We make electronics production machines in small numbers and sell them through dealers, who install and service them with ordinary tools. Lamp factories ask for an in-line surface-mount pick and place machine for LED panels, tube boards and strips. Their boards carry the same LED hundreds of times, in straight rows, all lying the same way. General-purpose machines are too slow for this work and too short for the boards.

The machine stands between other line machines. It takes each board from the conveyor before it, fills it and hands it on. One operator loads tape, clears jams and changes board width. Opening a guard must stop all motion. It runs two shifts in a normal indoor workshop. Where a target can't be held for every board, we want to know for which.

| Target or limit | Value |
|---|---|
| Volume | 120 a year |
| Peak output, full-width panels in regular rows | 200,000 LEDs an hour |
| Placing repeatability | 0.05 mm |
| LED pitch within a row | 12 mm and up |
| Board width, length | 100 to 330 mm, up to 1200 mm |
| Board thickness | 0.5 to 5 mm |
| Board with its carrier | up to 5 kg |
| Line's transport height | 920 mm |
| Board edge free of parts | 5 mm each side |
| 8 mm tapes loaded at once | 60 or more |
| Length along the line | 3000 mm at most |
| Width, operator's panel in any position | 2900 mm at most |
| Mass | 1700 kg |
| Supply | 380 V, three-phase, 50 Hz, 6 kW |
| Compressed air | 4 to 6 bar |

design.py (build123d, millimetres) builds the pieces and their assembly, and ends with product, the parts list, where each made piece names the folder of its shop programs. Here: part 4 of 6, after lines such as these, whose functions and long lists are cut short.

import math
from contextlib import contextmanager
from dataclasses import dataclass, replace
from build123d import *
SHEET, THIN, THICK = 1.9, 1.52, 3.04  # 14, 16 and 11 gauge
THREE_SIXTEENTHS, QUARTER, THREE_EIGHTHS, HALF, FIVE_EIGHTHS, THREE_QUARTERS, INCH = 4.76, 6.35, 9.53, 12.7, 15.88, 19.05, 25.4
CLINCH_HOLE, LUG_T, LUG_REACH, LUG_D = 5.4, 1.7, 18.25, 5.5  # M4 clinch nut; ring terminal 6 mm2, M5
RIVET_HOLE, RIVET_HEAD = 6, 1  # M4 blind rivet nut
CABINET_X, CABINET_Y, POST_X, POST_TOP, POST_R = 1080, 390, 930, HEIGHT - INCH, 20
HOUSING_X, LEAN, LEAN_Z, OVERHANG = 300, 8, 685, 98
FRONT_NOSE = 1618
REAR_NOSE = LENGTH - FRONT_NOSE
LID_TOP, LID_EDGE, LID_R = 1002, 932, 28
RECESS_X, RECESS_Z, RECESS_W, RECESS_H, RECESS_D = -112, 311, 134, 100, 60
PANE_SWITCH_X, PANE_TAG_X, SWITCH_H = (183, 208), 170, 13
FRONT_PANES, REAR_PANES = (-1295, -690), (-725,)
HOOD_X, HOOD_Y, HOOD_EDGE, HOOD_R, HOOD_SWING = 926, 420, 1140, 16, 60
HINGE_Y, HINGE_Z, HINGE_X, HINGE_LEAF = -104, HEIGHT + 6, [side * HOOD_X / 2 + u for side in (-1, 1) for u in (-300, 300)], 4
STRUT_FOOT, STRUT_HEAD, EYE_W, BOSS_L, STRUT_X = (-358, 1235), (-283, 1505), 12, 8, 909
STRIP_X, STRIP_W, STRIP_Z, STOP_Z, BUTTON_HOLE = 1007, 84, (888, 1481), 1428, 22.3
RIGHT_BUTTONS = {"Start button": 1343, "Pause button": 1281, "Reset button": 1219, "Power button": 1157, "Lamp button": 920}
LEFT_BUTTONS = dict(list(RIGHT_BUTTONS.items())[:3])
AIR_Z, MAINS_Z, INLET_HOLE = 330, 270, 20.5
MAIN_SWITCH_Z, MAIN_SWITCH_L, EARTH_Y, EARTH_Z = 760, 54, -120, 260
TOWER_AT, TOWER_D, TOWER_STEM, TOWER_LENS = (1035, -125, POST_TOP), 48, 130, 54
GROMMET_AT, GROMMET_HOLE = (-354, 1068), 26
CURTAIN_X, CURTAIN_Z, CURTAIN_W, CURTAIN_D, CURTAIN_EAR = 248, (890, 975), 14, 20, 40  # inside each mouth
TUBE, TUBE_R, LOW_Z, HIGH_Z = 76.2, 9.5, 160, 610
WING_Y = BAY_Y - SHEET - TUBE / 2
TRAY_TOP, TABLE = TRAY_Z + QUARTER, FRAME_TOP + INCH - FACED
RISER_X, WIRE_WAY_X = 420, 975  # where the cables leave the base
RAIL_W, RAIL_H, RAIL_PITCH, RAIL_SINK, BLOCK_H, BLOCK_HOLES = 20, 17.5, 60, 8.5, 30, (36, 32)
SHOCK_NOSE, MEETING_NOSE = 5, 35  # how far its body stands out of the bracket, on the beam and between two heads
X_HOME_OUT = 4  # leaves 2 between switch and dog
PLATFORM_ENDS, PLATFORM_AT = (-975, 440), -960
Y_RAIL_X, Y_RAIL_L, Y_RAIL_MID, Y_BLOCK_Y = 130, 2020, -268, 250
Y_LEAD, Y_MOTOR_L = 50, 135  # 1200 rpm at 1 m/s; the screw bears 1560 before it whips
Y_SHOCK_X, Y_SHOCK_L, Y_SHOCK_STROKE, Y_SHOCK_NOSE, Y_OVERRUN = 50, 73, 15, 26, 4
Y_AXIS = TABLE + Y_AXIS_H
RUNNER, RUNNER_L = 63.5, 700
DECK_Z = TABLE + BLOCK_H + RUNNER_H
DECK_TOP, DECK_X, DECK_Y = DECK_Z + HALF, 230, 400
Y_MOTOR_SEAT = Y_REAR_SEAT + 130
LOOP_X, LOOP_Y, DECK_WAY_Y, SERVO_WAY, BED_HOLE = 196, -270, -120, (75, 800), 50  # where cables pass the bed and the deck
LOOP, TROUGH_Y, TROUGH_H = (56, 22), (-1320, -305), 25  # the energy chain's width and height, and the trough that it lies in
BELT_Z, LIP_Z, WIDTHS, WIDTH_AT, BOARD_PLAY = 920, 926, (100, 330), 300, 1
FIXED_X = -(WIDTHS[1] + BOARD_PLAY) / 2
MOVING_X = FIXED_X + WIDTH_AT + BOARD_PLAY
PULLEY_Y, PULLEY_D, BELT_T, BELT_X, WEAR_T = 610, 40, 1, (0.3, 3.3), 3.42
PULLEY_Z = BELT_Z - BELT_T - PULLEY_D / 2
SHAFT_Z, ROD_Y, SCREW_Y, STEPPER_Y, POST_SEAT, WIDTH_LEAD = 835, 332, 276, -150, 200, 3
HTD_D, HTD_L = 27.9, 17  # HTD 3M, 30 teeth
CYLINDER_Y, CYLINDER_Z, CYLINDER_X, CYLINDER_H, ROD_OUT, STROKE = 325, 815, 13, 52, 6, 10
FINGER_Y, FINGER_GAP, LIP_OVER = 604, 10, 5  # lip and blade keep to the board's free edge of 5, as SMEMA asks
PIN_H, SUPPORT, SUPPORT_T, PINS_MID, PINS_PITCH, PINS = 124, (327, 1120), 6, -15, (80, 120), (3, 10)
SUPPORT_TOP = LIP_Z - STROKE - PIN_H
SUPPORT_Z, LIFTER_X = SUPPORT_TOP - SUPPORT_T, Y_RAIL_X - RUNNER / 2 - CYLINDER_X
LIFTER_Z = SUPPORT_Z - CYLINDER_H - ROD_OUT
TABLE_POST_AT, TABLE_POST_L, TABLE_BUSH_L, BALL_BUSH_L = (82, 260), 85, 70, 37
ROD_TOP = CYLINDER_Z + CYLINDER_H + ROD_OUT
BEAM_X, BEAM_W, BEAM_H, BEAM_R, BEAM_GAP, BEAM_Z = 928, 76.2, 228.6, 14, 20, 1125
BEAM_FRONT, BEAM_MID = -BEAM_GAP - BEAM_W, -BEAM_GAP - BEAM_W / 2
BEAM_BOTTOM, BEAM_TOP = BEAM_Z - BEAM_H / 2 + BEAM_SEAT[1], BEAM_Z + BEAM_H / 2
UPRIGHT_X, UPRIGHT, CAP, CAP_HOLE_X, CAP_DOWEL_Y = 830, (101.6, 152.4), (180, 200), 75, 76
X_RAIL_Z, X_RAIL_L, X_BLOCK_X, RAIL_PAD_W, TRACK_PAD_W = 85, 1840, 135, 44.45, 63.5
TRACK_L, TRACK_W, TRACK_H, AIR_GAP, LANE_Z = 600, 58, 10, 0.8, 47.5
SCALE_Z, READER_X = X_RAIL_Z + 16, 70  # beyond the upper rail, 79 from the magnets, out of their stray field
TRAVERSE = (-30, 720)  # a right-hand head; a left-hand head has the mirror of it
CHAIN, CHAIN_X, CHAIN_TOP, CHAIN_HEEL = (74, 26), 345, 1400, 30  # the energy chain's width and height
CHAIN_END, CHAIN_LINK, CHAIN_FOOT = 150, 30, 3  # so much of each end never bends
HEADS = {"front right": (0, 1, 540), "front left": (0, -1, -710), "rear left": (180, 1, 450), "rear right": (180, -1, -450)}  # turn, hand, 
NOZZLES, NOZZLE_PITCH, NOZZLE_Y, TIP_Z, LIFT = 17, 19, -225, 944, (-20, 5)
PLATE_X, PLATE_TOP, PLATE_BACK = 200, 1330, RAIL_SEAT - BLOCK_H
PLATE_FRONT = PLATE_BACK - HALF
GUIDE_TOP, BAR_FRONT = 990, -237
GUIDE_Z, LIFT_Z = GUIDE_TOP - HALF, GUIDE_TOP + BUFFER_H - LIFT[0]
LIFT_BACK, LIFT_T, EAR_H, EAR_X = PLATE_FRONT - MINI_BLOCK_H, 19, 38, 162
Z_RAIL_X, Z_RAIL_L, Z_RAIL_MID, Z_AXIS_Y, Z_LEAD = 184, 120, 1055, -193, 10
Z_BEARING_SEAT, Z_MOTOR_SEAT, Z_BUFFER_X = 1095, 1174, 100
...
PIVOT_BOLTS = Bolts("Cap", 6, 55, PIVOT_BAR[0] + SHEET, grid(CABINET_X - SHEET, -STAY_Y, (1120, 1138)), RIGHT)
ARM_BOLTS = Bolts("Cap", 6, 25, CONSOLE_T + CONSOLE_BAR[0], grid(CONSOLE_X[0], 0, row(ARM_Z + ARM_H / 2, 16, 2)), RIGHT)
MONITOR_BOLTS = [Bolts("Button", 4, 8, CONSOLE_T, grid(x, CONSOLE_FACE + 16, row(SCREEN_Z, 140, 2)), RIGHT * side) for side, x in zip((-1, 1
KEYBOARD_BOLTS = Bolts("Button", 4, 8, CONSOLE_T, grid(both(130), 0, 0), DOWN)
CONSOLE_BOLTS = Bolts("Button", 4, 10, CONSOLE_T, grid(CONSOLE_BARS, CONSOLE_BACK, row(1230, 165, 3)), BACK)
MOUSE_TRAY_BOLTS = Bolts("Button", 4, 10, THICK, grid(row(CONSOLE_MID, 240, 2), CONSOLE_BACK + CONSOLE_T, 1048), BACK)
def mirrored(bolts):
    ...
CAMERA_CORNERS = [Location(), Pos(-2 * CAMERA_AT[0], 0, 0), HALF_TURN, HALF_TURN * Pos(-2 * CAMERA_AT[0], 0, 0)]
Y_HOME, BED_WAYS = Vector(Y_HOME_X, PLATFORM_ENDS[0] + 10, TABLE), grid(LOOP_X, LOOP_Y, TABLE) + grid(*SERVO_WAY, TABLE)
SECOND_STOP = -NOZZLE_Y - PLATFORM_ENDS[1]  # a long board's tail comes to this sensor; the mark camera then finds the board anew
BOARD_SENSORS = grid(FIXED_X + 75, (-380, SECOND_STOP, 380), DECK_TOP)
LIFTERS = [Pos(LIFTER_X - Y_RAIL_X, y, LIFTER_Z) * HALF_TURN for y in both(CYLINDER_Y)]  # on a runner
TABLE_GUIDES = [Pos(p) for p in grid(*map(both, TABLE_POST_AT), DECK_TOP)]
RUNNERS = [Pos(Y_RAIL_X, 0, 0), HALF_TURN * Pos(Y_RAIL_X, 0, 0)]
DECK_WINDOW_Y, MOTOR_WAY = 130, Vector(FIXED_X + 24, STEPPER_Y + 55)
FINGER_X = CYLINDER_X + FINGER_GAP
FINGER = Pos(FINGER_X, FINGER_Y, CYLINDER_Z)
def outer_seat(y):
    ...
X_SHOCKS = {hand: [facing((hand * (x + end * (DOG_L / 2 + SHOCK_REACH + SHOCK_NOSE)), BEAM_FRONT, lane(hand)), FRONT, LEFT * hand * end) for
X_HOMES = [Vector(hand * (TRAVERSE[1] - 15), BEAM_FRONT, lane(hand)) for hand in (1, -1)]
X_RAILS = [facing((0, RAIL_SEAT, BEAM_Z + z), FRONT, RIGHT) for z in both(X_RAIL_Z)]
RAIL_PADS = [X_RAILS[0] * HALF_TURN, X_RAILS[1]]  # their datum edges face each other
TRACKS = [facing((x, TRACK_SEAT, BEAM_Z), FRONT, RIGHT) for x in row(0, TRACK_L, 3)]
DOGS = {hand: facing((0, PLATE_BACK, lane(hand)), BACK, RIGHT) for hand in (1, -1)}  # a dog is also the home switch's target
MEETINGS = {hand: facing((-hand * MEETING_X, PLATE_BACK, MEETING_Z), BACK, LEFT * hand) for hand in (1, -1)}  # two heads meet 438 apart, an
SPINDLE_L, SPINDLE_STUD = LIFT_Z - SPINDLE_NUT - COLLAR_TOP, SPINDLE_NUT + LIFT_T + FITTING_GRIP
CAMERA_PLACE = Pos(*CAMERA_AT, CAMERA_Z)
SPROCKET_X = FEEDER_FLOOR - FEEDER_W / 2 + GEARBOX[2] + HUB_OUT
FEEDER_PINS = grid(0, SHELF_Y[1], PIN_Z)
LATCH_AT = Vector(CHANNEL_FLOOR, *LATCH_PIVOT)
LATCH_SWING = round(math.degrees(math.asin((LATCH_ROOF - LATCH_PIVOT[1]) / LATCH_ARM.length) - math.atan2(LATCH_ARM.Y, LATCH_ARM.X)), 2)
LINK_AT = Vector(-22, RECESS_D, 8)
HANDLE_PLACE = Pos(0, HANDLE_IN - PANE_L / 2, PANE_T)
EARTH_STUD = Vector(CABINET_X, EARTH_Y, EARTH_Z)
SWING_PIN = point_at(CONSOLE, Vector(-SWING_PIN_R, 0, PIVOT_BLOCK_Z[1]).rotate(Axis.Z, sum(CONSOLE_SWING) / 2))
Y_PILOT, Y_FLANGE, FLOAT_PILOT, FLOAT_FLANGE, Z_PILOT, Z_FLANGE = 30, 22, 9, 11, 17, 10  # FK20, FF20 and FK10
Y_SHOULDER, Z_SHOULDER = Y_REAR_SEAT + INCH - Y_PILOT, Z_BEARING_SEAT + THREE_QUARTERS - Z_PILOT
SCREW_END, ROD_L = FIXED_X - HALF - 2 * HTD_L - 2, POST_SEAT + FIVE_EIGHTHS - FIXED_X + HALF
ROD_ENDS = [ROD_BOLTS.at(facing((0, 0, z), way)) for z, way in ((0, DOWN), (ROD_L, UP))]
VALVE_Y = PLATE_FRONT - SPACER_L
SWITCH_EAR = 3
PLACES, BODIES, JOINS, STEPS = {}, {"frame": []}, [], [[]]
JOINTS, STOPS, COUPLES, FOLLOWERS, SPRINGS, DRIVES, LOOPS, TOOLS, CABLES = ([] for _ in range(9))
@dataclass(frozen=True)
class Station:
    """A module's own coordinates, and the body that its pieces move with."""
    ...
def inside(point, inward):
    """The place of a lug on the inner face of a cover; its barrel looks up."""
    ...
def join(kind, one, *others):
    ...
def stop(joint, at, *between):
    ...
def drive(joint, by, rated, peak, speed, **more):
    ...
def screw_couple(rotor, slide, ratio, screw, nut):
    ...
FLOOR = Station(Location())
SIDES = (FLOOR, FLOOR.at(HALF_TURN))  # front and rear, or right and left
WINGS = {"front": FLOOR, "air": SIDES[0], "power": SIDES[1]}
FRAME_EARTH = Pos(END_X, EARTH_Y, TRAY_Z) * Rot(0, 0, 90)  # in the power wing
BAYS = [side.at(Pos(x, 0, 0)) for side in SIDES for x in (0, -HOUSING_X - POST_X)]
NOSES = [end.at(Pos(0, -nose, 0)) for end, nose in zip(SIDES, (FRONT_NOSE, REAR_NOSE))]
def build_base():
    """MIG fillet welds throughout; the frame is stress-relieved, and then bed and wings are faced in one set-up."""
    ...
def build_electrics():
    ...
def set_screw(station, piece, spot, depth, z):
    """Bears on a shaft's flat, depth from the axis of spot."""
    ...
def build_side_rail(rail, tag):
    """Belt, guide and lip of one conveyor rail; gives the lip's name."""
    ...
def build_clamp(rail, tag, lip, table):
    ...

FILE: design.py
def build_platform():
    deck = Station(Pos(0, PLATFORM_AT, 0), "platform")
    along = Rot(0, 0, 90)
    FLOOR.put("Platform rail", *[Pos(x, Y_RAIL_MID, TABLE) * along for x in both(Y_RAIL_X)])
    FLOOR.screw(Y_RAIL_BOLTS)
    for y in (Y_BLOCK_Y, -Y_BLOCK_Y):
        deck.put("Platform block", *[Pos(x, y, TABLE) * along for x in both(Y_RAIL_X)], way=FRONT, travel=1200)
    FLOOR.sensor("Home switch", [Pos(Y_HOME)])

    def pedestal(seat, plunger):
        """With its shock absorber, screwed in to its place and locked; gives the names of the absorber and its rod."""
        nose, inward = seat * facing((Y_SHOCK_X, 0, -Y_SHOCK_NOSE), DOWN), way_at(seat, DOWN)
        with FLOOR.aside(-inward, 600):
            FLOOR.put("Screw pedestal", seat)
            absorber = FLOOR.unit("Platform absorber", "Absorber rod", plunger, nose, way=inward, travel=Y_SHOCK_L)
            FLOOR.put("Shock nut", seat * facing((Y_SHOCK_X, 0, 0), DOWN, BACK), way=inward, travel=Y_SHOCK_NOSE + 2 * Y_SHOCK_STROKE)
        FLOOR.screw(Y_FOOT_BOLTS, seat)
        FLOOR.at(nose).joint(plunger, "slide", (0, 0, 0), UP, (-Y_SHOCK_STROKE, 0))
        for end in (-Y_SHOCK_STROKE, 0):
            stop(plunger, end, *absorber)
        return absorber

    plungers = ("front absorber", "rear absorber")
    absorbers = [pedestal(Y_FRONT, plungers[0])]
    rotor, axis = FLOOR.on("platform rotor"), facing((0, Y_SHOULDER, Y_AXIS), BACK, RIGHT)
    with FLOOR.aside(BACK, 2100):
        screw, nut = FLOOR.step([rotor.copy("Platform screw", axis), deck.copy("Platform nut", Y_NUT * Pos(0, 0, INCH))])
        hanger = deck.put("Nut hanger", Y_NUT, way=BACK, travel=1600)
        deck.screw(Y_NUT_BOLTS, Y_NUT)
    absorbers.append(pedestal(Y_REAR, plungers[1]))
    for seat, piece, bolts in ((Y_FRONT, "Floating", Y_FLOAT_BOLTS), (Y_REAR, "Fixed", Y_SUPPORT_BOLTS)):
        _, rings = FLOOR.unit(f"{piece} support", f"{piece} support rings", rotor.body, seat * Pos(0, 0, INCH), way=way_at(seat, UP), travel=600)
        FLOOR.screw(bolts, seat)
        join("press", rings, screw)
    rotor.put("Platform lock nut", axis * Pos(0, 0, Y_PILOT + Y_FLANGE), way=BACK, travel=60)
    coupling = rotor.put("Platform coupling", axis * Pos(0, 0, Y_PILOT + Y_FLANGE + 20), way=BACK, travel=80)
    FLOOR.put("Motor pedestal", Y_MOTOR)
    FLOOR.screw(Y_MOTOR_FOOT_BOLTS, Y_MOTOR)
    motor = FLOOR.unit("Platform servo", "Platform servo shaft", rotor.body, Y_MOTOR * facing((0, 0, THREE_QUARTERS), DOWN, BACK), way=BACK, travel=400)
    FLOOR.screw(Y_MOTOR_BOLTS, Y_MOTOR)
    join("clamp", coupling, screw, motor[1])
    limits = [end + overrun - PLATFORM_AT for end, overrun in zip(PLATFORM_ENDS, both(Y_OVERRUN))]
    FLOOR.joint("platform", "slide", (0, PLATFORM_AT, TABLE + BLOCK_H), BACK, limits)
    FLOOR.joint(rotor.body, "hinge", (0, Y_SHOULDER, Y_AXIS), BACK)
    screw_couple(rotor.body, "platform", -360 / Y_LEAD, screw, nut)
    for limit, plunger, (absorber, rod) in zip(limits, plungers, absorbers):
        FOLLOWERS.append({"joint": plunger, "between": [rod, hanger], "toward": 1})
        stop("platform", limit, hanger, absorber)
    drive("platform", motor, 360, 1080, 1000)
    FLOOR.put("Bed bush", *[Pos(p) for p in BED_WAYS], travel=30)
    FLOOR.put("Chain trough", travel=50)
    FLOOR.screw(TROUGH_BOLTS)
    FLOOR.chain_end("Platform chain end", LOOP_BOLTS, LOOP_FIXED, THIN)
    build_deck(deck)


def build_deck(deck):
    lifted, finger, fixed = deck.on("table"), deck.at(FIXED_RAIL).on("board stop"), deck.at(FIXED_RAIL)
    for runner in map(deck.at, RUNNERS):
        with runner.aside():
            runner.put("Runner")
            for spot in LIFTERS:
                lifter = runner.unit("Cylinder", "Cylinder rod", lifted.body, spot, way=LEFT, travel=60)
            runner.screw(CYLINDER_BOLTS, *LIFTERS)
        runner.screw(RUNNER_BOLTS)
    with deck.aside():
        plate = deck.put("Deck")
        deck.sensor("Board sensor", [Pos(p) for p in BOARD_SENSORS])
        deck.chain_end("Platform chain end", CHAIN_BOLTS[LOOP], LOOP_MOVING)
        with deck.aside():
            rail = fixed.put("Fixed rail")
            join("press", rail, *fixed.put("Screw bush", *[facing((0, y, SHAFT_Z), RIGHT) for y in both(SCREW_Y)], way=RIGHT, travel=30))
            lip = build_side_rail(fixed, "fixed")
            fixed.put("Cylinder spacer", *[facing(p, RIGHT) for p in FINGER_BOLTS.at(FINGER).points], way=RIGHT, travel=20)
            cylinder = fixed.unit("Cylinder", "Cylinder rod", finger.body, FINGER, way=RIGHT, travel=60)
            fixed.screw(FINGER_BOLTS, FINGER)
            finger.put("Stop finger", Pos(FINGER_X, FINGER_Y, ROD_TOP), travel=80)
            finger.screw(Bolts("Cap", 4, 20, 14, grid(FINGER_X, FINGER_Y, ROD_TOP), UP))
            stepper = fixed.unit("Width motor", "Width motor shaft", "width rotor", WIDTH_MOTOR, way=RIGHT, travel=100)
            fixed.screw(WIDTH_MOTOR_BOLTS, WIDTH_MOTOR)
        deck.screw(FIXED_RAIL_BOLTS)
    deck.screw(DECK_BOLTS, *RUNNERS)
    deck.screw(Y_HANGER_BOLTS)
    deck.put("Table bush", *TABLE_GUIDES, travel=TABLE_BUSH_L)
    deck.screw(TABLE_BUSH_BOLTS, *TABLE_GUIDES)
    lifted.put("Table post", *TABLE_GUIDES, travel=TABLE_POST_L)
    table = lifted.put("Support table", path=[UP * 5, RIGHT * 100, UP * 400])
    lifted.screw(TABLE_POST_BOLTS, *TABLE_GUIDES)  # each post finds its bush's line in the play of its screw
    lifted.screw(SUPPORT_BOLTS)
    build_clamp(fixed, "fixed", lip, table)
    deck.joint(lifted.body, "slide", (0, 0, SUPPORT_Z), UP, (0, STROKE))
    fixed.joint(finger.body, "slide", (FINGER_X, FINGER_Y, ROD_TOP), UP, (0, STROKE))
    for end in (0, STROKE):
        stop(lifted.body, end, *lifter)
        stop(finger.body, end, *cylinder)
    drive(lifted.body, lifter, 440, 692, 50)
    drive(finger.body, cylinder, 110, 173, 100)
    TOOLS.append({"on": plate, "at": deck.point(0, 0, BELT_Z), "payload_kg": 5})
    build_width(deck, stepper, table)
    pins = grid(row(PINS_MID, PINS_PITCH[0], PINS[0]), row(0, PINS_PITCH[1], PINS[1]), SUPPORT_TOP)
    join("magnet", table, *lifted.put("Support pin", *[Pos(p) for p in pins], travel=200))  # set by hand for each board, before the width is; a flexible strip comes on a carrier plate


def build_width(deck, stepper, table):
    moving, across = deck.at(MOVING_RAIL).on("width"), lambda x, y: facing((x, y, SHAFT_Z), RIGHT, UP)
    rods = deck.put("Guide rod", *[across(FIXED_X - HALF, y) for y in both(ROD_Y)], way=RIGHT, travel=500)
    outer = FIXED_X + BOARD_PLAY + HALF
    narrow = deck.put("Rod collar", across(outer + WIDTHS[0] - 31 - 10, -ROD_Y), way=RIGHT, travel=500)
    rotors, screws, nuts = ("width screw", "second width screw"), [], []
    with deck.aside(RIGHT, 600):
        moving.put("Moving rail")
        build_clamp(moving, "moving", build_side_rail(moving, "moving"), table)
        spots = [outer_seat(-y) for y in both(ROD_Y)]
        bushes = moving.put("Ball bush", *spots, way=LEFT, travel=60)
        moving.screw(BUSH_BOLTS, *spots)
        for rotor, y in zip(rotors, both(SCREW_Y)):
            screws.append(deck.on(rotor).copy("Width screw", across(SCREW_END, y)))
            nuts.append(moving.copy("Width nut", outer_seat(-y)))
            deck.step([screws[-1], nuts[-1]], RIGHT, 500)
            moving.screw(LEAD_NUT_BOLTS, outer_seat(-y))
            deck.joint(rotor, "hinge", (FIXED_X - HALF / 2, y, SHAFT_Z), RIGHT)
    wide = deck.put("Rod collar", across(outer + WIDTHS[1] + BUSH_BOLTS.grip, -ROD_Y), way=RIGHT, travel=100)
    join("clamp", rods[0], narrow, wide)  # collars and couplings are drawn without their slits and screws
    for side in (-1, 1):
        spot = Pos(POST_SEAT, side * POST_MID, 0) * (Location() if side > 0 else Pos(FIVE_EIGHTHS, 0, 0) * HALF_TURN)
        with deck.aside(RIGHT, 100):
            post = deck.put("Shaft post", spot)
            join("press", post, deck.put("Screw bush", facing((POST_SEAT, side * SCREW_Y, SHAFT_Z), LEFT), way=LEFT, travel=30))
        deck.screw(POST_BOLTS, spot)
    for end in ROD_ENDS:
        spots = [across(FIXED_X - HALF, y) * facing(end.points[0], end.out) for y in both(ROD_Y)]
        deck.put("Rod washer", *spots, way=way_at(spots[0], UP), travel=20)
        deck.screw(ROD_BOLTS, *spots)

    def pulley(body, y, layer):
        spot = facing((FIXED_X - HALF - 0.5 - layer * (HTD_L + 0.5), y, SHAFT_Z), LEFT, UP)
        name = deck.on(body).put("Timing pulley", spot, way=LEFT, travel=60)
        set_screw(deck.on(body), "Set screw M4x6", spot, 3.5, 3)
        return name

    for layer, belt, follows, y in ((0, "Motor belt", "width rotor", STEPPER_Y), (1, "Link belt", rotors[1], SCREW_Y)):
        between = [pulley(follows, y, layer), pulley(rotors[0], -SCREW_Y, layer)]
        name = deck.put(belt, Pos(FIXED_X - HALF - 12 - layer * (HTD_L + 0.5), (y - SCREW_Y) / 2, SHAFT_Z), in_place="opened")
        COUPLES.append({"follows": follows, "drive": rotors[0], "between": between, "belt": name})
    limits = [w - WIDTH_AT for w in WIDTHS]
    deck.joint("width", "slide", (MOVING_X, 0, SHAFT_Z), RIGHT, limits)
    deck.joint("width rotor", "hinge", (FIXED_X, STEPPER_Y, SHAFT_Z), RIGHT)
    screw_couple(rotors[0], "width", -360 / WIDTH_LEAD, screws[0], nuts[0])
    stop("width", limits[0], bushes[0], narrow)
    stop("width", limits[1], bushes[0], wide)
    drive("width", stepper, 500, 800, 20)


def camera(station, spot, grip):
    station.put("Camera", spot, way=way_at(spot, DOWN), travel=40)
    station.screw(CAMERA_BOLTS[grip], spot)


def build_bays():
    """The front cameras look at picked parts, the rear ones at the nozzles."""
    for corner in CAMERA_CORNERS:
        stand = FLOOR.at(corner)
        with stand.aside():
            stand.put("Camera stand")
            camera(stand, CAMERA_PLACE, STAND_T)
        stand.screw(STAND_BOLTS)
    for bank in BANKS:
        legs = [Pos(x, 0, 0) for x in both(LEG_MID)]
        bank.put("Tape slide")
        bank.screw(SLIDE_BOLTS)
        bank.put("Shelf leg", *legs)
        bank.screw(LEG_BOLTS, *legs)
        with bank.aside():
            bank.put("Shelf")
            bank.put("Edge bar", way=FRONT, travel=50)
            bank.screw(EDGE_BAR_BOLTS)
            bank.put("Locating plate", way=BACK, travel=50)
            bank.screw(LOCATOR_BOLTS)
            bank.put("Socket rail", way=BACK, travel=50)
            bank.screw(SOCKET_BOLTS)
        bank.screw(SHELF_BOLTS, *legs)
        bank.put("Waste bin", way=FRONT, travel=400)
        for bolts in BIN_BOLTS:
            bank.screw(bolts)


BANKS = [side.at(Pos(x, 0, 0)) for side in SIDES for x in (BANK_X, -BANK_X)]


def build_gantry():
    """Uprights and beams are stress-relieved before their seats are faced."""
    shocks, tracks, top = {}, {}, Pos(0, 0, BEAM_BOTTOM) * Rot(180, 0, 0)
    for x in both(UPRIGHT_X):
        post = FLOOR.at(Pos(x, 0, 0))
        with post.aside():
            foot, tube, cap = post.put("Upright plate", Pos(0, 0, TABLE)), post.put("Upright"), post.put("Upright plate", top)
            join("weld", tube, foot, cap)
            join("press", foot, *post.put("Dowel 8x32", *[Pos(p + UP * (TABLE - 12)) for p in CAP_DOWELS], way=DOWN, travel=40))
            join("press", cap, *post.put("Dowel 8x32", *[top * Pos(p + DOWN * 10) for p in CAP_DOWELS], travel=40))
        for side in (-1, 1):
            post.screw(replace(CAP_BOLTS, points=[p for p in CAP_BOLTS.points if p.X * side > 0]), Pos(0, 0, TABLE), path=[UP * 50, RIGHT * side * 40, UP * 400])
    for turn, arm in zip((0, 180), SIDES):
        with arm.aside():
            beam, pads = arm.put("Beam"), arm.put("Rail pad", *RAIL_PADS, way=FRONT, travel=50)
            join("weld", beam, *pads, arm.put("Track pad", TRACKS[1], way=FRONT, travel=50))
        arm.screw(BEAM_BOLTS)
        if not turn:
            arm.put("Chain wall")
            arm.screw(WALL_BOLTS)
        arm.put("Traverse rail", *X_RAILS, way=FRONT, travel=60)
        arm.screw(X_RAIL_BOLTS, *X_RAILS)
        tracks[turn] = [arm.put("Magnet track", spot, way=FRONT, travel=60) for spot in TRACKS]
        arm.screw(TRACK_BOLTS, *TRACKS)
        join("glue", arm.put("Scale tape", way=FRONT, travel=60), pads[1])
        for hand in (1, -1):
            shocks[turn, hand] = [arm.shock(spot, SHOCK_NOSE) for spot in X_SHOCKS[hand]]
            arm.chain_end("Head chain end", CHAIN_BOLTS[CHAIN], CHAIN_FIXED[hand])
        arm.sensor("Home switch", [facing(p, FRONT) for p in X_HOMES], X_HOME_OUT)
    for tag, (turn, hand, x) in HEADS.items():
        build_module(tag, SIDES[bool(turn)], hand, x, shocks[turn, hand], tracks[turn][1 + hand])

def build_module(tag, arm, hand, x, shocks, track):
    head = arm.at(Pos(x, 0, 0)).on(f"{tag} traverse")
    bar, rotor = head.on(f"{tag} lift"), head.on(f"{tag} lift rotor")
    for u in (-hand * X_BLOCK_X, hand * X_BLOCK_X):
        head.put("Traverse block", *[Pos(u, 0, 0) * rail for rail in X_RAILS], way=RIGHT * hand, travel=800)
    with head.aside(FRONT, 600):
        head.put("Carriage plate")
        head.put("Read head", way=BACK, travel=50)
        head.screw(READER_BOLTS)
        if hand > 0:
            head.shock(MEETINGS[hand], MEETING_NOSE)
        for spot in [MEETINGS[hand]] * (hand < 0) + [DOGS[hand]]:
            dog = head.put("Dog", spot, way=BACK, travel=50)
            head.screw(DOG_BOLTS, spot)
        head.put("Chain mast", way=BACK, travel=50)
        head.screw(MAST_BOLTS)
        head.chain_end("Head chain end", CHAIN_BOLTS[CHAIN], CHAIN_MOVING[hand])
        with head.aside(FRONT, 100):
            guide = head.put("Guide bar")
            rests = head.put("Buffer", *[Pos(p) for p in grid(both(Z_BUFFER_X), Z_AXIS_Y, GUIDE_TOP)], travel=20)
        head.screw(GUIDE_BOLTS)
    head.screw(X_BLOCK_BOLTS)
    mover = head.put("Mover", way=RIGHT * hand, travel=800)  # slid in from the beam's end on a plastic shim, and drawn off the magnets by its screws
    head.screw(MOVER_BOLTS)
    rails = [facing((u, PLATE_FRONT, 0), FRONT, UP) for u in both(Z_RAIL_X)]
    head.put("Lift rail", *[r * Pos(Z_RAIL_MID, 0, 0) for r in rails], way=FRONT, travel=200)
    head.screw(Z_RAIL_BOLTS)
    bar.put("Lift block", *[r * Pos(LIFT_Z + EAR_H / 2, 0, 0) for r in rails], travel=400)
    collars = [Pos(p) for p in grid(NOZZLE_X, NOZZLE_Y, COLLAR_TOP)]
    with bar.aside(UP, 500):
        lift_bar = bar.put("Lift bar")
        bar.put("Spindle nut", *[c * Pos(0, 0, SPINDLE_L) for c in collars], way=DOWN, travel=20)
        bar.put("Spindle", *collars, way=DOWN, travel=SPINDLE_STUD + 10)
        bar.put("Hose fitting", *[Pos(p) for p in grid(NOZZLE_X, NOZZLE_Y, LIFT_Z + LIFT_T)], travel=30)
    bar.screw(Z_BLOCK_BOLTS)
    if tag == "front right":
        head.put("Camera", MARK_PLACE, path=[UP * 25, FRONT * 100])
        head.screw(CAMERA_BOLTS[HALF], MARK_PLACE)
    nozzles = bar.put("Nozzle", *collars, way=DOWN, travel=12)
    axis, seat = Pos(0, Z_AXIS_Y, Z_SHOULDER), Pos(0, Z_AXIS_Y, LIFT_Z + LIFT_T)
    screw, nut = head.step([rotor.copy("Lift screw", axis), bar.copy("Lift nut", seat)], travel=400)
    bar.screw(Z_NUT_BOLTS, seat)
    head.put("Bearing bracket", Z_BEARING, travel=400)
    head.screw(Z_BEARING_FOOT_BOLTS, Z_BEARING)
    _, rings = head.unit("Lift support", "Lift support rings", rotor.body, Z_BEARING * Pos(0, 0, THREE_QUARTERS), travel=400)
    join("press", rings, screw)
    head.screw(Z_SUPPORT_BOLTS, Z_BEARING)
    rotor.put("Lift lock nut", axis * Pos(0, 0, Z_PILOT + Z_FLANGE), travel=40)
    coupling = rotor.put("Lift coupling", axis * Pos(0, 0, Z_PILOT + Z_FLANGE + 11), travel=400)
    head.put("Motor bracket", Z_MOTOR, way=FRONT, travel=200)
    head.screw(Z_MOTOR_FOOT_BOLTS, Z_MOTOR)
    motor = head.unit("Lift servo", "Lift servo shaft", rotor.body, Z_MOTOR * facing((0, 0, HALF), DOWN, BACK), travel=400)
    head.screw(Z_MOTOR_BOLTS, Z_MOTOR)
    join("clamp", coupling, screw, motor[1])
    head.put("Board spacer", *[facing(p, FRONT) for p in BOARD_FEET], way=FRONT, travel=20)
    head.put("Valve board", BOARD_PLACE, way=FRONT, travel=200)
    head.screw(BOARD_BOLTS, BOARD_PLACE)
    head.put("Valve spacer", *[facing(p, FRONT) for p in grid(both(VALVE_X), PLATE_FRONT, VALVE_Z)], way=FRONT, travel=30)
    head.put("Valve bank", way=FRONT, travel=200)
    head.screw(VALVE_BOLTS)
    with head.aside(FRONT, 400):
        cover = head.put("Head cover")
        join("snap", cover, *head.put("Pressure switch", *[Pos(u, COVER_Y, GAUGE_Z) for u in GAUGE_X], way=FRONT, travel=40))
    for bolts in COVER_BOLTS:
        head.screw(bolts)
    ends = [hand * end - x for end in TRAVERSE]
    arm.joint(head.body, "slide", (x, PLATE_BACK, BEAM_Z), RIGHT, sorted(ends))  # the two heads of a beam share the middle; the controller keeps them apart, and a shock absorber if it fails
    head.joint(bar.body, "slide", (0, LIFT_BACK, LIFT_Z + EAR_H / 2), UP, LIFT)
    head.joint(rotor.body, "hinge", (0, Z_AXIS_Y, Z_BEARING_SEAT + 15), UP)
    screw_couple(rotor.body, bar.body, -360 / Z_LEAD, screw, nut)
    for end, absorber in zip(ends, shocks):
        stop(head.body, end, dog, absorber)
    stop(bar.body, LIFT[0], lift_bar, rests[0])
    stop(bar.body, LIFT[1], nozzles[0], guide)
    drive(head.body, (track, mover), 220, 600, 3000)
    drive(bar.body, motor, 700, 2100, 500, brake=True)
    TOOLS.append({"on": nozzles[NOZZLES // 2], "at": head.point(0, NOZZLE_Y, TIP_Z), "payload_kg": 0.02})


def build_housing(end, nose, sides, lid_piece, panes):
    face = end.at(Pos(0, -nose, 0))
    with end.aside(FRONT, 1400):
        sheet = face.put("Nose")
        recess = face.at(Pos(RECESS_X, OVERHANG + SHEET, RECESS_Z))
        join("weld", sheet, recess.put("Recess", way=BACK, travel=100))
        face.earth_stud(sheet, NOSE_EARTH, BACK)
        for curtain in (face.at(Pos(x, 0, 0)) for x in both(CURTAIN_X)):
            join("press", sheet, *curtain.put("Clinch stud", *[facing(p, BACK) for p in CURTAIN_STUDS], way=FRONT, travel=20))
            curtain.put("Light curtain", way=BACK, travel=30)
            curtain.put("Lock nut", *[facing(p + BACK * (SHEET + SWITCH_EAR), BACK) for p in CURTAIN_STUDS], way=BACK, travel=20)
        for piece, way, bolts in zip(sides, (RIGHT, LEFT), LID_BOLTS[::-1]):
            side = end.put(piece, way=way, travel=100)
            end.clinch(side, bolts, SHEET)
            join("weld", sheet, side)
        gland(recess, LINK_AT, FRONT)
    end.screw(HOUSING_BOLTS[nose])
    end.screw(mirrored(HOUSING_BOLTS[nose]))
    if nose == FRONT_NOSE:
        join("crimp", side, *end.put("Rivet nut", *[facing(p + RIGHT * RIVET_HEAD, LEFT) for p in HATCH_BOLTS.points], way=LEFT, travel=20))
        with end.aside(LEFT, 100):
            end.earth_stud(end.put("Service hatch"), HATCH_EARTH, RIGHT)
        end.screw(HATCH_BOLTS)
    spots = [Pos(0, y, LID_TOP - THIN) for y in panes]
    with end.aside(travel=120):
        cover = end.put(lid_piece)
        ledges = []
        for seat in map(end.at, spots):
            with seat.aside(DOWN, 100):
                ledges.append(seat.put("Pane ledge"))
                join("press", ledges[-1], *seat.put("Clinch stud", *[facing(p, DOWN) for p in PANE_STUDS], travel=20))
        join("weld", cover, *ledges, face.put("Lid bar", way=DOWN, travel=100))  # spot and TIG welds
        for seat in map(end.at, spots):
            seat.put("Pane switch", way=DOWN, travel=30)
            seat.put("Lock nut", *[facing(p + DOWN * (THIN + SWITCH_EAR), DOWN) for p in PANE_STUDS], way=DOWN, travel=20)
    face.screw(NOSE_BOLTS)
    for bolts in LID_BOLTS:
        end.screw(bolts)
    for k, (seat, ledge) in enumerate(zip(spots, ledges)):
        pane = end.at(seat * Rot(0, 0, 180 * k))
        with pane.aside(travel=60):
            glass = pane.put("Lid pane")
            join("rests", glass, ledge)
            join("glue", glass, end.put("Pane tag", seat * Pos(PANE_TAG_X, 0, 0), way=DOWN, travel=20))
            pane.put("Handle", HANDLE_PLACE, travel=30)
            pane.screw(HANDLE_BOLTS, HANDLE_PLACE)


def gland(station, point, way):
    station.put("Gland", facing(point, way), way=way, travel=30)
    station.put("Gland nut", facing(point - way * SHEET, -way), way=-way, travel=20)


def build_buttons(hand, strip, buttons):
    face = lambda z, out=0: facing((hand * STRIP_X, -CABINET_Y - SHEET - out, z), FRONT)
    FLOOR.put(strip, Pos(hand * STRIP_X, -CABINET_Y, 0), way=FRONT, travel=50)
    FLOOR.put("Stop disc", face(STOP_Z), way=FRONT, travel=50)
    FLOOR.put("Stop button", face(STOP_Z, 1), way=FRONT, travel=80)
    for piece, z in buttons.items():
        FLOOR.put(piece, face(z), way=FRONT, travel=80)
    FLOOR.put("Button nut", *[facing((hand * STRIP_X, SHEET - CABINET_Y, z), BACK) for z in (STOP_Z, *buttons.values())], way=BACK, travel=60)
    rear = facing((hand * STRIP_X, CABINET_Y, STOP_Z), BACK)
    FLOOR.put("Stop disc", rear, way=BACK, travel=50)
    FLOOR.put("Stop button", rear * Pos(0, 0, 1), way=BACK, travel=80)
    FLOOR.put("Button nut", rear * facing(DOWN * SHEET, DOWN), way=FRONT, travel=60)


def build_cabinet():
    for hand, wing, side, buttons in ((1, SIDES[0], "right", RIGHT_BUTTONS), (-1, SIDES[1], "left", LEFT_BUTTONS)):
        with wing.aside(RIGHT, 400):
            wing.earth_stud(wing.put(f"Lower end {side}"), EARTH_STUD, LEFT)
            for z in (AIR_Z, MAINS_Z) if hand > 0 else (MAINS_Z,):
                gland(wing, Vector(STRIP_X, -CABINET_Y, z), FRONT)
            if hand < 0:
                wing.put("Switch handle", facing((STRIP_X, -CABINET_Y, MAIN_SWITCH_Z), FRONT, RIGHT), way=FRONT, travel=30)
                wing.put("Main switch", facing((STRIP_X, SHEET - CABINET_Y, MAIN_SWITCH_Z), BACK, RIGHT), way=BACK, travel=30)
        wing.screw(SKIRT_BOLTS)
        with wing.aside(UP, 900):
            arch = FLOOR.put(f"End arch {side}")
            wing.clinch(arch, replace(ROOF_BOLTS, points=[p for p in ROOF_BOLTS.points if p.X > 0]), SHEET)
            if hand > 0:
                wing.clinch(arch, TOWER_BOLTS.at(Pos(TOWER_AT)), SHEET)
            sheet = wing.put(f"End sheet {side}", way=RIGHT, travel=50)
            with wing.aside(LEFT, 50):
                wall = wing.put("Inner wall")
                wing.clinch(wall, GUARD_BOLTS, THICK)
                join("weld", wall, *wing.put("Long boss", *[facing((POST_X, y, STRUT_FOOT[1]), LEFT) for y in both(STRUT_FOOT[0])], way=LEFT, travel=20))
                join("weld", wall, *wing.put("Short boss", *[facing((POST_X + THICK, y, REST_AT[1]), RIGHT) for y in both(REST_AT[0])], way=RIGHT, travel=20))
            join("weld", arch, sheet, wall)
            join("snap", wall, wing.put("Wall grommet", facing((POST_X, *GUARD_WAY), LEFT), way=LEFT, travel=20))
            build_buttons(hand, f"Button strip {side}", buttons)
            if hand > 0:
                join("snap", sheet, FLOOR.put("Grommet", facing((CABINET_X, *GROMMET_AT), RIGHT), way=RIGHT, travel=30))
        wing.screw(END_BOLTS)
    for end in SIDES:
        end.put("Hood switch", way=LEFT, travel=30)
        end.screw(GUARD_BOLTS)
    FLOOR.put("Roof beam")
    FLOOR.screw(ROOF_BOLTS)
    tower = FLOOR.at(Pos(TOWER_AT))
    levels = [Pos(0, 0, TOWER_STEM + k * TOWER_LENS) for k in range(4)]
    tower.step([tower.copy("Tower stem"), *[tower.copy(piece, spot) for piece, spot in zip(("Green lens", "Amber lens", "Red lens", "Tower cap"), levels)]], travel=100)
    tower.screw(TOWER_BOLTS)


def build_hood(end, tag):
    hood = end.on(f"{tag} hood")
    rests = [end.put("Stop pin", facing((side * POST_X, *REST_AT), LEFT * side), way=LEFT * side, travel=20) for side in (-1, 1)]
    along = (Vector(0, *STRUT_HEAD) - Vector(0, *STRUT_FOOT)).normalized()
    for side in (-1, 1):
        swing, stroke = (f"{tag} strut {(3 + side) // 2} {what}" for what in ("swing", "stroke"))
        foot, inward = (side * STRUT_X, *STRUT_FOOT), LEFT * side
        strut = end.on(swing).unit("Strut tube", "Strut rod", stroke, facing(foot, along, RIGHT), way=inward, travel=30)
        end.put("Strut screw", facing((side * (STRUT_X + EYE_W / 2), *STRUT_FOOT), inward), way=inward, travel=40)
        end.joint(swing, "hinge", foot, RIGHT)
        end.on(swing).joint(stroke, "slide", foot, along, (0, STRUT_STROKE))
        LOOPS.append({"between": [stroke, hood.body], "at": end.point(side * STRUT_X, *STRUT_HEAD), "axis": end.way(RIGHT)})
    with end.aside(path=[UP * 10, FRONT * 600]):
        halves = [hood.put("Hood", Pos(x, 0, 0), way=RIGHT, travel=50) for x in (-HOOD_X, 0)]
        join("weld", *halves)
        for side, half, (x, z) in zip((-1, 1), halves, WINDOWS):
            hood.clinch(half, replace(HINGE_BOLTS[0], points=[p for p in HINGE_BOLTS[0].points if p.X * side > 0]), SHEET)
            cheek = hood.put("Hood cheek", Pos(side * (HOOD_X - THICK / 2), 0, 0), way=RIGHT * side, travel=50)
            join("weld", cheek, half, hood.put("Short boss", facing((side * (HOOD_X - THICK), *STRUT_HEAD), LEFT * side), way=LEFT * side, travel=20))
            join("glue", half, hood.put("Window", Pos(x, SHEET - HOOD_Y, z), way=BACK, travel=100))  # acrylic foam tape, drawn without its thickness
        hood.put("Hood bar", way=FRONT, travel=50)
        hood.screw(BAR_BOLTS)
        hood.put("Lamp", way=DOWN, travel=100)
        hood.screw(LAMP_BOLTS)
    for x in HINGE_X:
        end.unit("Roof leaf", "Hood leaf", hood.body, Pos(x, HINGE_Y, HINGE_Z), travel=50)
    hood.screw(HINGE_BOLTS[0])
    end.screw(HINGE_BOLTS[1])
    for side in (-1, 1):
        inward = LEFT * side
        hood.put("Strut screw", facing((side * (HOOD_X - THICK - BOSS_L), *STRUT_HEAD), inward), path=[inward * 30, FRONT * 60, DOWN * 420, FRONT * 300])
    end.joint(hood.body, "hinge", (0, HINGE_Y, HINGE_Z), LEFT, (0, HOOD_SWING), holds_by=list(strut))
    stop(hood.body, 0, cheek, rests[1])
    stop(hood.body, HOOD_SWING, *strut)


def build_console():
    console = Station(CONSOLE, "console")
    with FLOOR.aside(RIGHT, 100):
        pivot, pin = FLOOR.put("Pivot block"), FLOOR.put("Swing pin", Pos(SWING_PIN + DOWN * 11), travel=20)
        join("press", pivot, pin)
    FLOOR.screw(PIVOT_BOLTS)
    seat = Pos(*PIVOT, PIVOT_BLOCK_Z[1])
    washer = FLOOR.put("Friction washer", seat, travel=50)
    with console.aside(travel=200):
        shell = console.put("Console shell")
        join("weld", shell, *console.put("Console bar", *[Pos(x - CONSOLE_BARS[0], 0, 0) for x in CONSOLE_BARS], way=BACK, travel=50), console.put("Console face", way=FRONT, travel=200))  # TIG
        join("snap", shell, console.put("Wall grommet", facing((CONSOLE_X[0] - (THICK - CONSOLE_T) / 2, *CONSOLE_INLET), LEFT), way=LEFT, travel=20))
        console.step([console.copy("Monitor"), console.copy("Screen")], DOWN, 420)
        for bolts in MONITOR_BOLTS:
            console.screw(bolts)
        arm = console.put("Console arm", way=LEFT, travel=50)
        console.screw(ARM_BOLTS)
        console.put("Keyboard", DESK, way=way_at(DESK, UP), travel=30)
        console.screw(KEYBOARD_BOLTS, DESK)
        with console.aside(BACK, 300):
            console.clinch(console.put("Console back"), MOUSE_TRAY_BOLTS, CONSOLE_T)
        console.screw(CONSOLE_BOLTS)
        shelf = console.put("Mouse tray", way=DOWN, travel=200)
        console.screw(MOUSE_TRAY_BOLTS)
    FLOOR.put("Disc spring", seat * Pos(0, 0, 1 + ARM_H), travel=30)
    FLOOR.put("Pivot screw", seat * Pos(0, 0, -PIVOT_SUNK), travel=80)
    join("rests", console.put("Mouse", Pos(CONSOLE_X[1] - 55, CONSOLE_LIP + 95, MOUSE_Z), path=[UP * 20, FRONT * 200]), shelf)
    FLOOR.joint("console", "hinge", (*PIVOT, ARM_Z), UP, CONSOLE_SWING, holds_by=[washer, arm])
    for end in CONSOLE_SWING:
        stop("console", end, arm, pin)


def build_feeder(k, x):
    feeder = FLOOR.at(Pos(x, 0, 0)).on(f"feeder {k}")
    latch, guide = feeder.on(f"feeder {k} latch"), feeder.on(f"feeder {k} guide")
    with feeder.aside(FRONT, 600):  # the latch's tooth rides up against its spring, and drops into the shelf's groove
        body = feeder.put("Feeder body")
        join("press", body, *feeder.put("Dowel 6x20", *[facing(p + FRONT * 9, BACK) for p in FEEDER_PINS], way=BACK, travel=30))
        join("press", body, feeder.put("Dowel 6x14", Pos(0, KEEL_Y, SHELF_TOP - 5), way=DOWN, travel=30))
        feeder.put("Feeder plug", way=RIGHT, travel=30)
        feeder.screw(PLUG_BOLTS)
        for place, what, piece in zip(GEARBOXES, ("index", "peel"), ("Sprocket", "Peel wheel")):
            rotor, hub = feeder.on(f"feeder {k} {what}"), place * Pos(0, 0, GEARBOX[2] + HUB_OUT)
            motor = feeder.unit("Feeder motor", "Feeder motor shaft", rotor.body, place, way=RIGHT, travel=40)
            feeder.screw(GEARBOX_BOLTS, place)
            wheel = rotor.put(piece, hub, way=RIGHT, travel=30)
            rotor.screw(WHEEL_BOLTS, hub)
            feeder.joint(rotor.body, "hinge", (0, place.position.Y, place.position.Z), RIGHT)
            drive(rotor.body, motor, 0.15, 0.3, 360)
        tyre = rotor.put("Peel tyre", hub * Pos(0, 0, PEEL_W / 2), in_place="opened")  # stretched over the rim, and held by its own tension
        join("press", wheel, tyre)
        pinch, pin = f"feeder {k} pinch", feeder.put("Dowel 3x14", facing(PINCH_AT + RIGHT * (SPROCKET_X + PINCH_W - 14), RIGHT), way=RIGHT, travel=30)
        inner, outer = feeder.unit("Pinch race", "Pinch roller", pinch, facing(PINCH_AT + RIGHT * SPROCKET_X, RIGHT), way=RIGHT, travel=30)
        join("press", pin, body, inner)
        feeder.joint(pinch, "hinge", PINCH_AT + RIGHT * (SPROCKET_X + 1), RIGHT)
        COUPLES.append({"follows": pinch, "drive": rotor.body, "between": [outer, tyre], "friction": True})
        feeder.put("Channel cover", way=RIGHT, travel=30)
        feeder.screw(CHANNEL_BOLTS)
        magnet = feeder.put("Guide magnet", Pos(*MAGNET_AT, TAPE_Z + TAPE_GAP - MAGNET[1]), travel=20)
        join("glue", body, magnet)
        flap = guide.put("Tape guide", travel=40)
        _, guide_stop = feeder.put("Guide pin", *[facing(p, LEFT) for p in GUIDE_PINS], way=LEFT, travel=20)
        seat = Vector(0, SPRING_Y, LATCH_NOSE[1])
        with feeder.aside(RIGHT, 30):
            lever = latch.put("Feeder latch")
            spring = feeder.put("Latch spring", Pos(seat), travel=20)
        feeder.put("Latch pin", facing(LATCH_AT, RIGHT), way=RIGHT, travel=20)
    feeder.joint(guide.body, "hinge", GUIDE_PINS[0], RIGHT, (0, GUIDE_SWING), holds_by="hand")
    stop(guide.body, 0, flap, magnet)
    stop(guide.body, GUIDE_SWING, flap, guide_stop)
    feeder.joint(latch.body, "hinge", LATCH_AT, RIGHT, (0, LATCH_SWING))
    stop(latch.body, LATCH_SWING, lever, body)
    SPRINGS.append({"copy": spring, "from": [latch.body, feeder.point(*seat)], "to": [feeder.body, feeder.point(*(seat + UP * SPRING_L))]})
    feeder.on(FLOOR.body).joint(feeder.body, "slide", (0, KEEL_Y, SHELF_TOP), FRONT, (0, SHELF_Y[1] - SHELF_Y[0]), comes_out=True, after={latch.body: LATCH_SWING}, holds_by=[lever, "Shelf-1"])


def build():
    build_base()
    build_electrics()
    build_platform()
    for bay in BAYS:
        with bay.aside(FRONT, 1400):
            bay.earth_stud(bay.put("Bay panel"), BAY_EARTH, BACK)
        bay.screw(BAY_BOLTS)
    build_bays()
    build_gantry()
    for bank, outward in zip(BANKS, (RIGHT, LEFT) * 2):
        bank.put("Tape chute", way=outward, travel=900)
        bank.screw(CHUTE_BOLTS)
    build_housing(SIDES[0], FRONT_NOSE, ("Front side right", "Front side left"), "Front lid", FRONT_PANES)
    build_housing(SIDES[1], REAR_NOSE, ("Rear side left", "Rear side right"), "Rear lid", REAR_PANES)
    build_cabinet()
    build_hood(SIDES[0], "front")
    build_hood(SIDES[1], "rear")
    build_console()
    for k, x in enumerate(FEEDER_X, 1):
        build_feeder(k, x)


def placed(piece, shape):
    return [place * shape for place in PLACES[piece]]


# ================================================================ cables and hoses
# Each is drawn from terminal to terminal without its plugs and ties
BEND = 3.5  # radius in diameters
POWER, SIGNAL, MOTOR, SAFETY, AIR, EARTH = "black rubber", "grey rubber", "#d8661c rubber", "#e0c020 rubber", "#2f7fe0 plastic", "#7fb320 plastic"
LINKS = "black plastic"  # between its two ends an energy chain is drawn as its side bands
LEVELS = range(472, 564, 7)  # of the runs above the trays


def to(x=None, y=None, z=None, r=None):
    """A cable's next corner: what isn't given stays; r is a bend wider than the least."""
    return x, y, z, r


def run(station, d, start, *moves):
    """Straights through the corners, and arcs round them."""
    corners, radii = [Vector(start)], [0]
    for move in moves:
        corner = Vector(*(old if new is None else new for old, new in zip(corners[-1], move)))
        if (corner - corners[-1]).length > 0.01:
            corners.append(corner)
            radii.append(move[3] or BEND * d)
    ways = [(b - a).normalized() for a, b in zip(corners, corners[1:])]
    points = [(corners[0], ways[0])]
    for corner, radius, before, after in zip(corners[1:], radii[1:], ways, ways[1:]):
        angle = before.get_angle(after)
        if angle > 0.1:
            start, count = corner - before * radius * math.tan(math.radians(angle / 2)), 4 if radius > 60 else 2
            pivot = Axis((0, 0, 0), before.cross(after))
            spoke = before.cross(pivot.direction) * radius
            points += [(start - spoke + spoke.rotate(pivot, angle * k / count), before.rotate(pivot, angle * k / count)) for k in range(count + 1)]
    points.append((corners[-1], ways[-1]))
    return [station.lead(*point) for k, point in enumerate(points) if not k or (point[0] - points[k - 1][0]).length > 0.05]


def cable(d, finish, *runs):
    """Between two runs it hangs free."""
    CABLES.append({"d": d, "finish": finish, "through": [point for stretch in runs for point in stretch]})


def terminal(name, k=0, across=0, along=0):
    which, places, _, _, height = UNITS[name]
    return point_at(WINGS[which].place, Vector(*places[k], TRAY_TOP + height) + Vector(across, along))


def feed(d, source, station, start, *moves):
    """From a terminal up, through the base and to below or above start, then on in the station's coordinates."""
    local = lambda *point: point_at(station.place.inverse(), point)
    level, goal = LEVELS[len(CABLES) % len(LEVELS)], point_at(station.place, start)
    elbow = (source.X, goal.Y) if abs(source.X) < abs(goal.X) or abs(goal.Y) < WING_Y - TUBE and abs(source.Y) > WING_Y else (goal.X, source.Y)
    square = min(abs(goal.X - source.X), abs(goal.Y - source.Y)) > 2 * BEND * d
    corners = [local(x, y, level) for x, y in ((source.X, source.Y), *[elbow] * square, (goal.X, goal.Y))]
    return run(station, d, local(*source), *[to(*c) for c in corners], to(*start), *moves)


def link(d, finish, source, start, *moves, station=FLOOR):
    cable(d, finish, feed(d, source, station, start, *moves))


def wire_earths():
    """A wire of its own from the earth bar to the frame, each tray, each cover round the mains equipment, the transformer and the supply."""
    studs = (terminal("Earth bar", 0, 0, along) for along in row(0, 7, 15))
    barrel = lambda lug, beyond=0: point_at(lug, (LUG_REACH + beyond, 0, LUG_D / 2))
    lugs = [(WINGS[which], Pos(*at, TRAY_TOP)) for which, at in TRAY_EARTHS.items()] + [(WINGS["power"], FRAME_EARTH)]
    for station, lug in lugs:
        link(4, EARTH, next(studs), barrel(lug, 16), to(*barrel(lug)), station=station)
    for stations, stud, inward in ((SIDES, EARTH_STUD, LEFT), (NOSES, NOSE_EARTH, BACK), (BAYS, BAY_EARTH, BACK)):
        for station in stations:
            link(4, EARTH, next(studs), barrel(inside(stud, inward)), station=station)
    hatch = barrel(inside(HATCH_EARTH, RIGHT))
    link(4, EARTH, next(studs), hatch + Vector(100, 0, 35), to(x=hatch.X), to(z=hatch.Z))
    link(4, EARTH, next(studs), terminal("Transformer", 0, 20, -40))
    link(4, EARTH, next(studs), (960, -WING_Y - 20, MAINS_Z - 8), to(x=STRIP_X), to(y=12 - CABINET_Y), station=WINGS["power"])

def wire_base():
    unit, wing, lane, poles = terminal, WINGS["power"], WIRE_WAY_X + 7, SHEET - CABINET_Y + MAIN_SWITCH_L
    to_switch = lambda x, z: [to(z=z), to(x, -290), to(y=poles)]
    cable(12, POWER, run(wing, 12, (STRIP_X, -CABINET_Y - 14, MAINS_Z), to(y=-345), to(lane, -290), to(y=-208), *to_switch(STRIP_X, MAIN_SWITCH_Z - 12)))
    link(12, POWER, unit("Main breaker", 0, 0, -18), (lane, -192, TABLE), *to_switch(STRIP_X, MAIN_SWITCH_Z + 12), station=wing)
    for d, finish, source, goal in (
        (10, POWER, unit("Main breaker", 0, 0, 18), unit("Transformer", 0, -20, 40)),
        (10, POWER, unit("Transformer", 0, 20, 40), unit("Contactor", 0, 0, 15)),
        (10, POWER, unit("Contactor", 0, 0, -15), unit("Contactor", 1, 0, -15)),
        (10, POWER, unit("Contactor", 1, 0, 15), unit("Drive fuses", 0, 6, 0)),
        (9, POWER, unit("Main breaker", 0, 14, 0), unit("Contactor", 2, 0, 15)),
        (9, POWER, unit("Contactor", 2, 0, -15), unit("Vacuum pump", 0, 0, -90)),
        (8, POWER, unit("Main breaker", 0, -14, 0), unit("Branch breakers")),
        (8, POWER, unit("Branch breakers", 0, -8, -18), unit("Power supply", 0, 20, -50)),
        (8, POWER, unit("Branch breakers", 0, 8, -18), unit("Feeder supply", 0, 20, 0)),
        (8, POWER, unit("Branch breakers", 0, 0, 18), unit("Computer", 0, -24, -60)),
        (12, POWER, unit("Feeder supply", 0, -20, 0), unit("Contactor", 3, 0, 15)),
        (12, POWER, unit("Contactor", 3, 0, -15), unit("Feeder fuses", 0, 0, -16)),
        (8, POWER, unit("Power supply", 0, 0, 0), unit("Fuse block", 0, 0, -28)),
        (7, POWER, unit("Fuse block", 0, 0, 28), unit("IO module", 0, -24, -24)),
        (5, POWER, unit("Fuse block", 0, 0, 16), unit("Safety relay", 0, 0, -26)),
        (6, POWER, unit("Fuse block", 0, 0, 6), unit("Contactor", 0, 9, 0)),
        (6, POWER, unit("Contactor", 0, 0, 0), unit("Contactor", 1, 0, 0)),
        (5, POWER, unit("Contactor", 1, 10, 10), unit("Valve terminal", 0, 0, -15)),
        *[(5, SIGNAL, unit("Safety relay", 0, 6 * k - 8, -18), unit("Contactor", k, -9, 0)) for k in (0, 1, 3)],  # coil and mirror contact
        (4, SIGNAL, unit("Safety relay", 0, 0, -11), unit("Dump valve")),
        (5, SIGNAL, unit("Safety relay", 0, 8, -26), unit("IO module", 0, -24, 12)),
        (4, SIGNAL, unit("IO module", 0, -24, 22), unit("Contactor", 2, -9, 0)),
        (5, SIGNAL, unit("Computer", 0, -12, -60), unit("IO module", 0, -24, -12)),
        (5, SIGNAL, unit("IO module", 0, -24, 0), unit("Valve terminal", 0, -20, -15)),
        (8, AIR, unit("Air regulator", 0, 0, 25), unit("Dump valve", 0, 0, -14)),
        (8, AIR, unit("Dump valve", 0, 0, 14), unit("Valve terminal", 0, 20, -15)),
    ):
        link(d, finish, source, goal)
    servos = [(name, k) for name in ("Traverse drive", "Lift drive", "Platform drive") for k in range(len(UNITS[name][1]))]
    steppers = [("Stepper driver", k) for k in range(3)]
    for n, (name, k) in enumerate(servos + steppers):
        d, supply = (5, unit("Contactor", 1, 10, 5 * k - 5)) if (name, k) in steppers else (7, unit("Drive fuses", 0, -6, 10 * n - 40))
        link(d, POWER, supply, unit(name, k, 0, 28))
        link(5, SIGNAL, unit("Computer", 0, n % 6 * 10 - 25, 55 + n // 6 * 10), unit(name, k, 0, -28))
        if (name, k) in servos:
            link(5, SAFETY, unit("Safety relay", 0, -17, 6 * n - 24), unit(name, k, 0, 14))
    for k, end in enumerate(SIDES):
        link(3, POWER, unit("Fuse block", 0, 0, -8 * k - 4), (*FAN_AT, TRAY_TOP + 123), station=end)
        socket = Vector(RECESS_X, OVERHANG + SHEET - (FRONT_NOSE, REAR_NOSE)[k], RECESS_Z) + LINK_AT  # SMEMA handshake
        link(7, SIGNAL, unit("IO module", 0, -12, 10 * k - 24), socket + BACK * 50, to(y=socket.Y - 14), station=end)
    for d, source, x, z in ((10, unit("Air regulator", 0, 0, -25), 930, AIR_Z), (12, unit("Vacuum pump", 0, 0, -60), 912, MAINS_Z)):  # air in, and the pump's exhaust out
        link(d, AIR, source, (x, -WING_Y, z), to(x=STRIP_X), to(y=-CABINET_Y - 14))


def wire_platform():
    deck = Station(Pos(0, PLATFORM_AT, 0), "platform")
    plug = Vector(54, Y_MOTOR_SEAT + THREE_QUARTERS + Y_MOTOR_L - 27, Y_AXIS)
    for k, (size, finish) in enumerate(((9, MOTOR), (6, SIGNAL))):  # power and encoder
        x, y = SERVO_WAY[0] + 14 - 14 * k, plug.Y + 14 * k - 7
        link(size, finish, terminal("Platform drive", 0, 0, -12 * k), (x, SERVO_WAY[1] + 10, Y_AXIS), to(y=y), to(x=plug.X))
    link(4, SIGNAL, terminal("IO module", 0, -12, 0), Y_HOME + DOWN * 30)
    low, high, top = TABLE + THIN + LOOP[1] / 2, DECK_Z - LOOP[1] / 2, DECK_TOP + 3
    fixed_end, moving_end = (place.position.Y - CHAIN_END for place in (LOOP_FIXED, LOOP_MOVING))
    turn = moving_end - (PLATFORM_AT - PLATFORM_ENDS[0]) / 2  # the loop rolls at half the platform's speed

    def loop(d, x, z, *moves):
        r = (high - low) / 2 - z
        return run(deck, d, (x, turn, low + z), to(y=turn - r, r=r), to(z=high - z, r=r), *moves)

    for x in span(LOOP[0] - 16, LOOP_X):
        cable(16, LINKS, run(FLOOR, 16, (x, fixed_end, low), to(y=fixed_end - 10)), loop(16, x, 0, to(y=moving_end)))
    lanes = iter((x, z) for z in (3, -3) for x in row(LOOP_X, 5.5, 4))

    def looped(d, finish, source, *moves, then=()):
        x, z = next(lanes)
        fixed = feed(d, source, FLOOR, (x, LOOP_Y + z, low + z), to(y=fixed_end - 10))
        cable(d, finish, fixed, loop(d, x, z, to(y=DECK_WAY_Y - 18 + z), to(y=DECK_WAY_Y + 12 + z, z=top), *moves), *then)

    motor_x, motor_z, port = HALF + 22, PULLEY_Z - 21, LIFTER_Z + 20
    looped(5, POWER, terminal("Stepper driver", 0), to(y=222), to(x=FIXED_X + 14), to(y=DECK_Y + 70), to(x=FIXED_X - motor_x), to(y=PULLEY_Y), to(z=motor_z))
    looped(4, AIR, terminal("Valve terminal", 0, 20, 15), to(y=230), to(x=FIXED_X + FINGER_X), to(y=FINGER_Y), to(z=CYLINDER_Z))
    looped(5, POWER, terminal("Stepper driver", 1), to(y=-78), to(x=110), to(y=-SUPPORT[1] / 2), then=[run(deck.on("width"), 5, (MOVING_X + motor_x - 30, -PULLEY_Y, top), to(x=MOVING_X + motor_x), to(z=motor_z))])
    looped(5, POWER, terminal("Stepper driver", 2), to(y=-32), to(x=MOTOR_WAY.X), to(y=MOTOR_WAY.Y), to(z=SHAFT_Z - 10), to(y=STEPPER_Y + 28.2))
    for k, sensor in enumerate(BOARD_SENSORS):  # their leads go down through the deck's window or over its ends, beside the way of the screw's pedestals
        x, y = (sensor.X + 12, -DECK_WINDOW_Y) if sensor.Y == SECOND_STOP else (sensor.X - 20, math.copysign(DECK_Y + 12, sensor.Y))
        looped(3, SIGNAL, terminal("IO module", 0, -12, 8 + 8 * k), to(y=4 * k - 25), to(x=x), to(y=y), to(z=LIFTER_Z - 8), to(sensor.X, sensor.Y), to(z=DECK_TOP - 30))
    inner, far, turn_y = LIFTER_X - CYLINDER_X, CYLINDER_Y + 20, RUNNER_L / 2 + 16
    looped(4, AIR, terminal("Valve terminal", 0, 0, 15), to(y=-45), to(x=30), to(y=10 - CYLINDER_Y), to(x=52, z=DECK_Z + 8), to(x=inner))
    cable(4, AIR, run(deck, 4, (inner, -CYLINDER_Y, DECK_Z + 5), to(x=-inner)))
    for side in (-1, 1):  # from the front cylinders to the rear ones, through the runners
        cable(4, AIR, run(deck, 4, (side * LIFTER_X, -far, port), to(y=-turn_y), to(x=side * Y_RAIL_X), to(y=turn_y), to(x=side * LIFTER_X), to(y=far)))


def wire_module(k, tag, turn, hand, x):
    arm = SIDES[bool(turn)]
    head = arm.at(Pos(x, 0, 0)).on(f"{tag} traverse")
    bar = head.on(f"{tag} lift")
    low, high, fixed_end = BEAM_TOP + CHAIN[1] / 2, CHAIN_TOP + CHAIN[1] / 2, CHAIN_X + CHAIN_END
    apex = (TRAVERSE[1] - hand * x) / 2 + CHAIN_END  # the loop rolls at half the head's speed

    def loop(d, y=0, z=0, *moves):
        r = (high - low) / 2 - z
        return run(head, d, (hand * apex, BEAM_MID + y, low + z), to(x=hand * (apex + r), r=r), to(z=high - z, r=r), *moves)

    for y in span(CHAIN[0] - 22):
        cable(22, LINKS, run(arm, 22, (hand * fixed_end, BEAM_MID + y, low), to(x=hand * (fixed_end + 10))), loop(22, y, 0, to(x=hand * (CHAIN_END - CHAIN_HEEL))))
    behind, before = PLATE_BACK + 4, PLATE_FRONT - 22  # the mover's lead is tied flat to the plate, and passes over the shock brackets
    plug = lambda at: point_at(BOARD_PLACE, (*at, 1.6))
    bus = plug(BOARD_PLUGS["bus"])
    leads = [  # they leave the chain as one black bundle, and part over the head
        (10, terminal("Vacuum pump", 0, 12 * k - 18, 80), [to(x=-hand * 70), to(y=before), to(x=-120, z=1300), to(z=VALVE_Z - 17), to(y=VALVE_Y)]),
        (9, terminal("Lift drive", k), [to(x=-hand * 60), to(y=Z_AXIS_Y), to(x=36, z=1360), to(z=Z_MOTOR_SEAT + HALF + 124)]),
        (8, terminal("Traverse drive", k), [to(x=-hand * 46), to(y=behind), to(z=BEAM_Z + TRACK_W / 2)]),
        (6, terminal("Dump valve", 0, 24 * (k % 2) - 12, 16 * (k // 2) - 8), [to(x=-hand * 73), to(y=before + 10), to(x=-140, z=1340), to(z=VALVE_Z - 17), to(y=VALVE_Y)]),
        (6, terminal("IO module", 0, 0, 8 * k - 24), [to(x=-hand * 66), to(y=bus.Y - 28), to(x=bus.X, z=1350), to(z=bus.Z), to(*bus)]),
        (5, terminal("Traverse drive", k, 0, -14), [to(x=-hand * 80), to(y=behind + 10), to(z=1262), to(x=80), to(z=BEAM_Z + SCALE_Z + 5)]),
        (5, terminal("Computer", 0, 0, -60), [to(x=-hand * 86), to(y=-198), to(x=MARK_AT[0] - 8, z=1350), to(z=1120), to(y=MARK_AT[1], z=1080), to(z=GUIDE_TOP + 42)]),
    ]
    lanes = [(y, -4.5) for y in row(0, 9.7, 3)[::-1]] + [(y, 5) for y in row(0, 7, 4)]
    for n, ((d, source, moves), (y, z)) in enumerate(zip(leads[:None if k == 0 else -1], lanes)):
        riser = feed(d, source, arm, (hand * (RISER_X - 40 + 12 * n), -9, BEAM_BOTTOM + 30 + 12 * n), to(x=hand * (70 + 12 * n)), to(z=BEAM_TOP + 58 - 8 * n), to(x=hand * 190),
                     to(hand * (CHAIN_X - 45), BEAM_MID + y, low + z), to(x=hand * (fixed_end + 10)))
        cable(d, POWER, riser, loop(d, y, z, *moves))
    for at in BOARD_PLUGS["valves"]:
        cable(5, SIGNAL, run(head, 5, plug(at), to(y=VALVE_Y - 8), to(z=VALVE_Z + VALVE_H / 2)))
    for u, socket in zip(GAUGE_X, map(plug, BOARD_PLUGS["gauges"])):
        for z, finish in ((-2, POWER), (2, SIGNAL)):
            cable(3, finish, run(head, 3, (u, COVER_Y + 26, GAUGE_Z + 10 + z), to(y=VALVE_Y - 3), to(x=socket.X, z=socket.Z + z), to(y=socket.Y)))
        cable(4, AIR, run(head, 4, (u, COVER_Y + 26, GAUGE_Z - 8), to(y=VALVE_Y + 18), to(z=VALVE_Z - 17), to(y=VALVE_Y)))  # one reads the vacuum, one the blow-off air
    for u in NOZZLE_X:
        ports = ((head, VALVE_Y - VALVE_D / 2, VALVE_Z - VALVE_H / 2), (head, COVER_Y + 9, VALVE_Z - 70), (bar, NOZZLE_Y, LIFT_Z + LIFT_T + 24), (bar, NOZZLE_Y, LIFT_Z + LIFT_T + 8))
        cable(4, POWER, [station.lead((u, y, z), DOWN) for station, y, z in ports])
    home = X_HOMES[hand < 0]
    link(4, SIGNAL, terminal("IO module", 0, 0, 8 + 6 * k), (hand * (RISER_X + 120), -5, BEAM_Z), to(y=BEAM_MID + 8), to(home.X, z=home.Z), to(y=home.Y + 30 - X_HOME_OUT), station=arm)
    for d, finish, source, up in ((8, POWER, terminal("Feeder fuses", 0, 0, 8 * k - 4), -8), (5, SIGNAL, terminal("IO module", 0, 12, 8 * k - 24), 8)):
        link(d, finish, source, (hand * (RISER_X - 10 + up), -42, SOCKET_Z + up), to(x=hand * (HOUSING_X - 4)), to(y=SHELF_Y[1] + HALF + 10), to(x=hand * (BANK_X - SHELF_X + 20)), station=arm)
    link(5, SIGNAL, terminal("Computer", 0, 8 * k - 12, -45), (hand * (RISER_X - 30), -42, 730), to(x=hand * HOUSING_X), to(y=CAMERA_AT[1]), to(x=hand * CAMERA_AT[0]), to(z=CAMERA_Z - 42), station=arm)
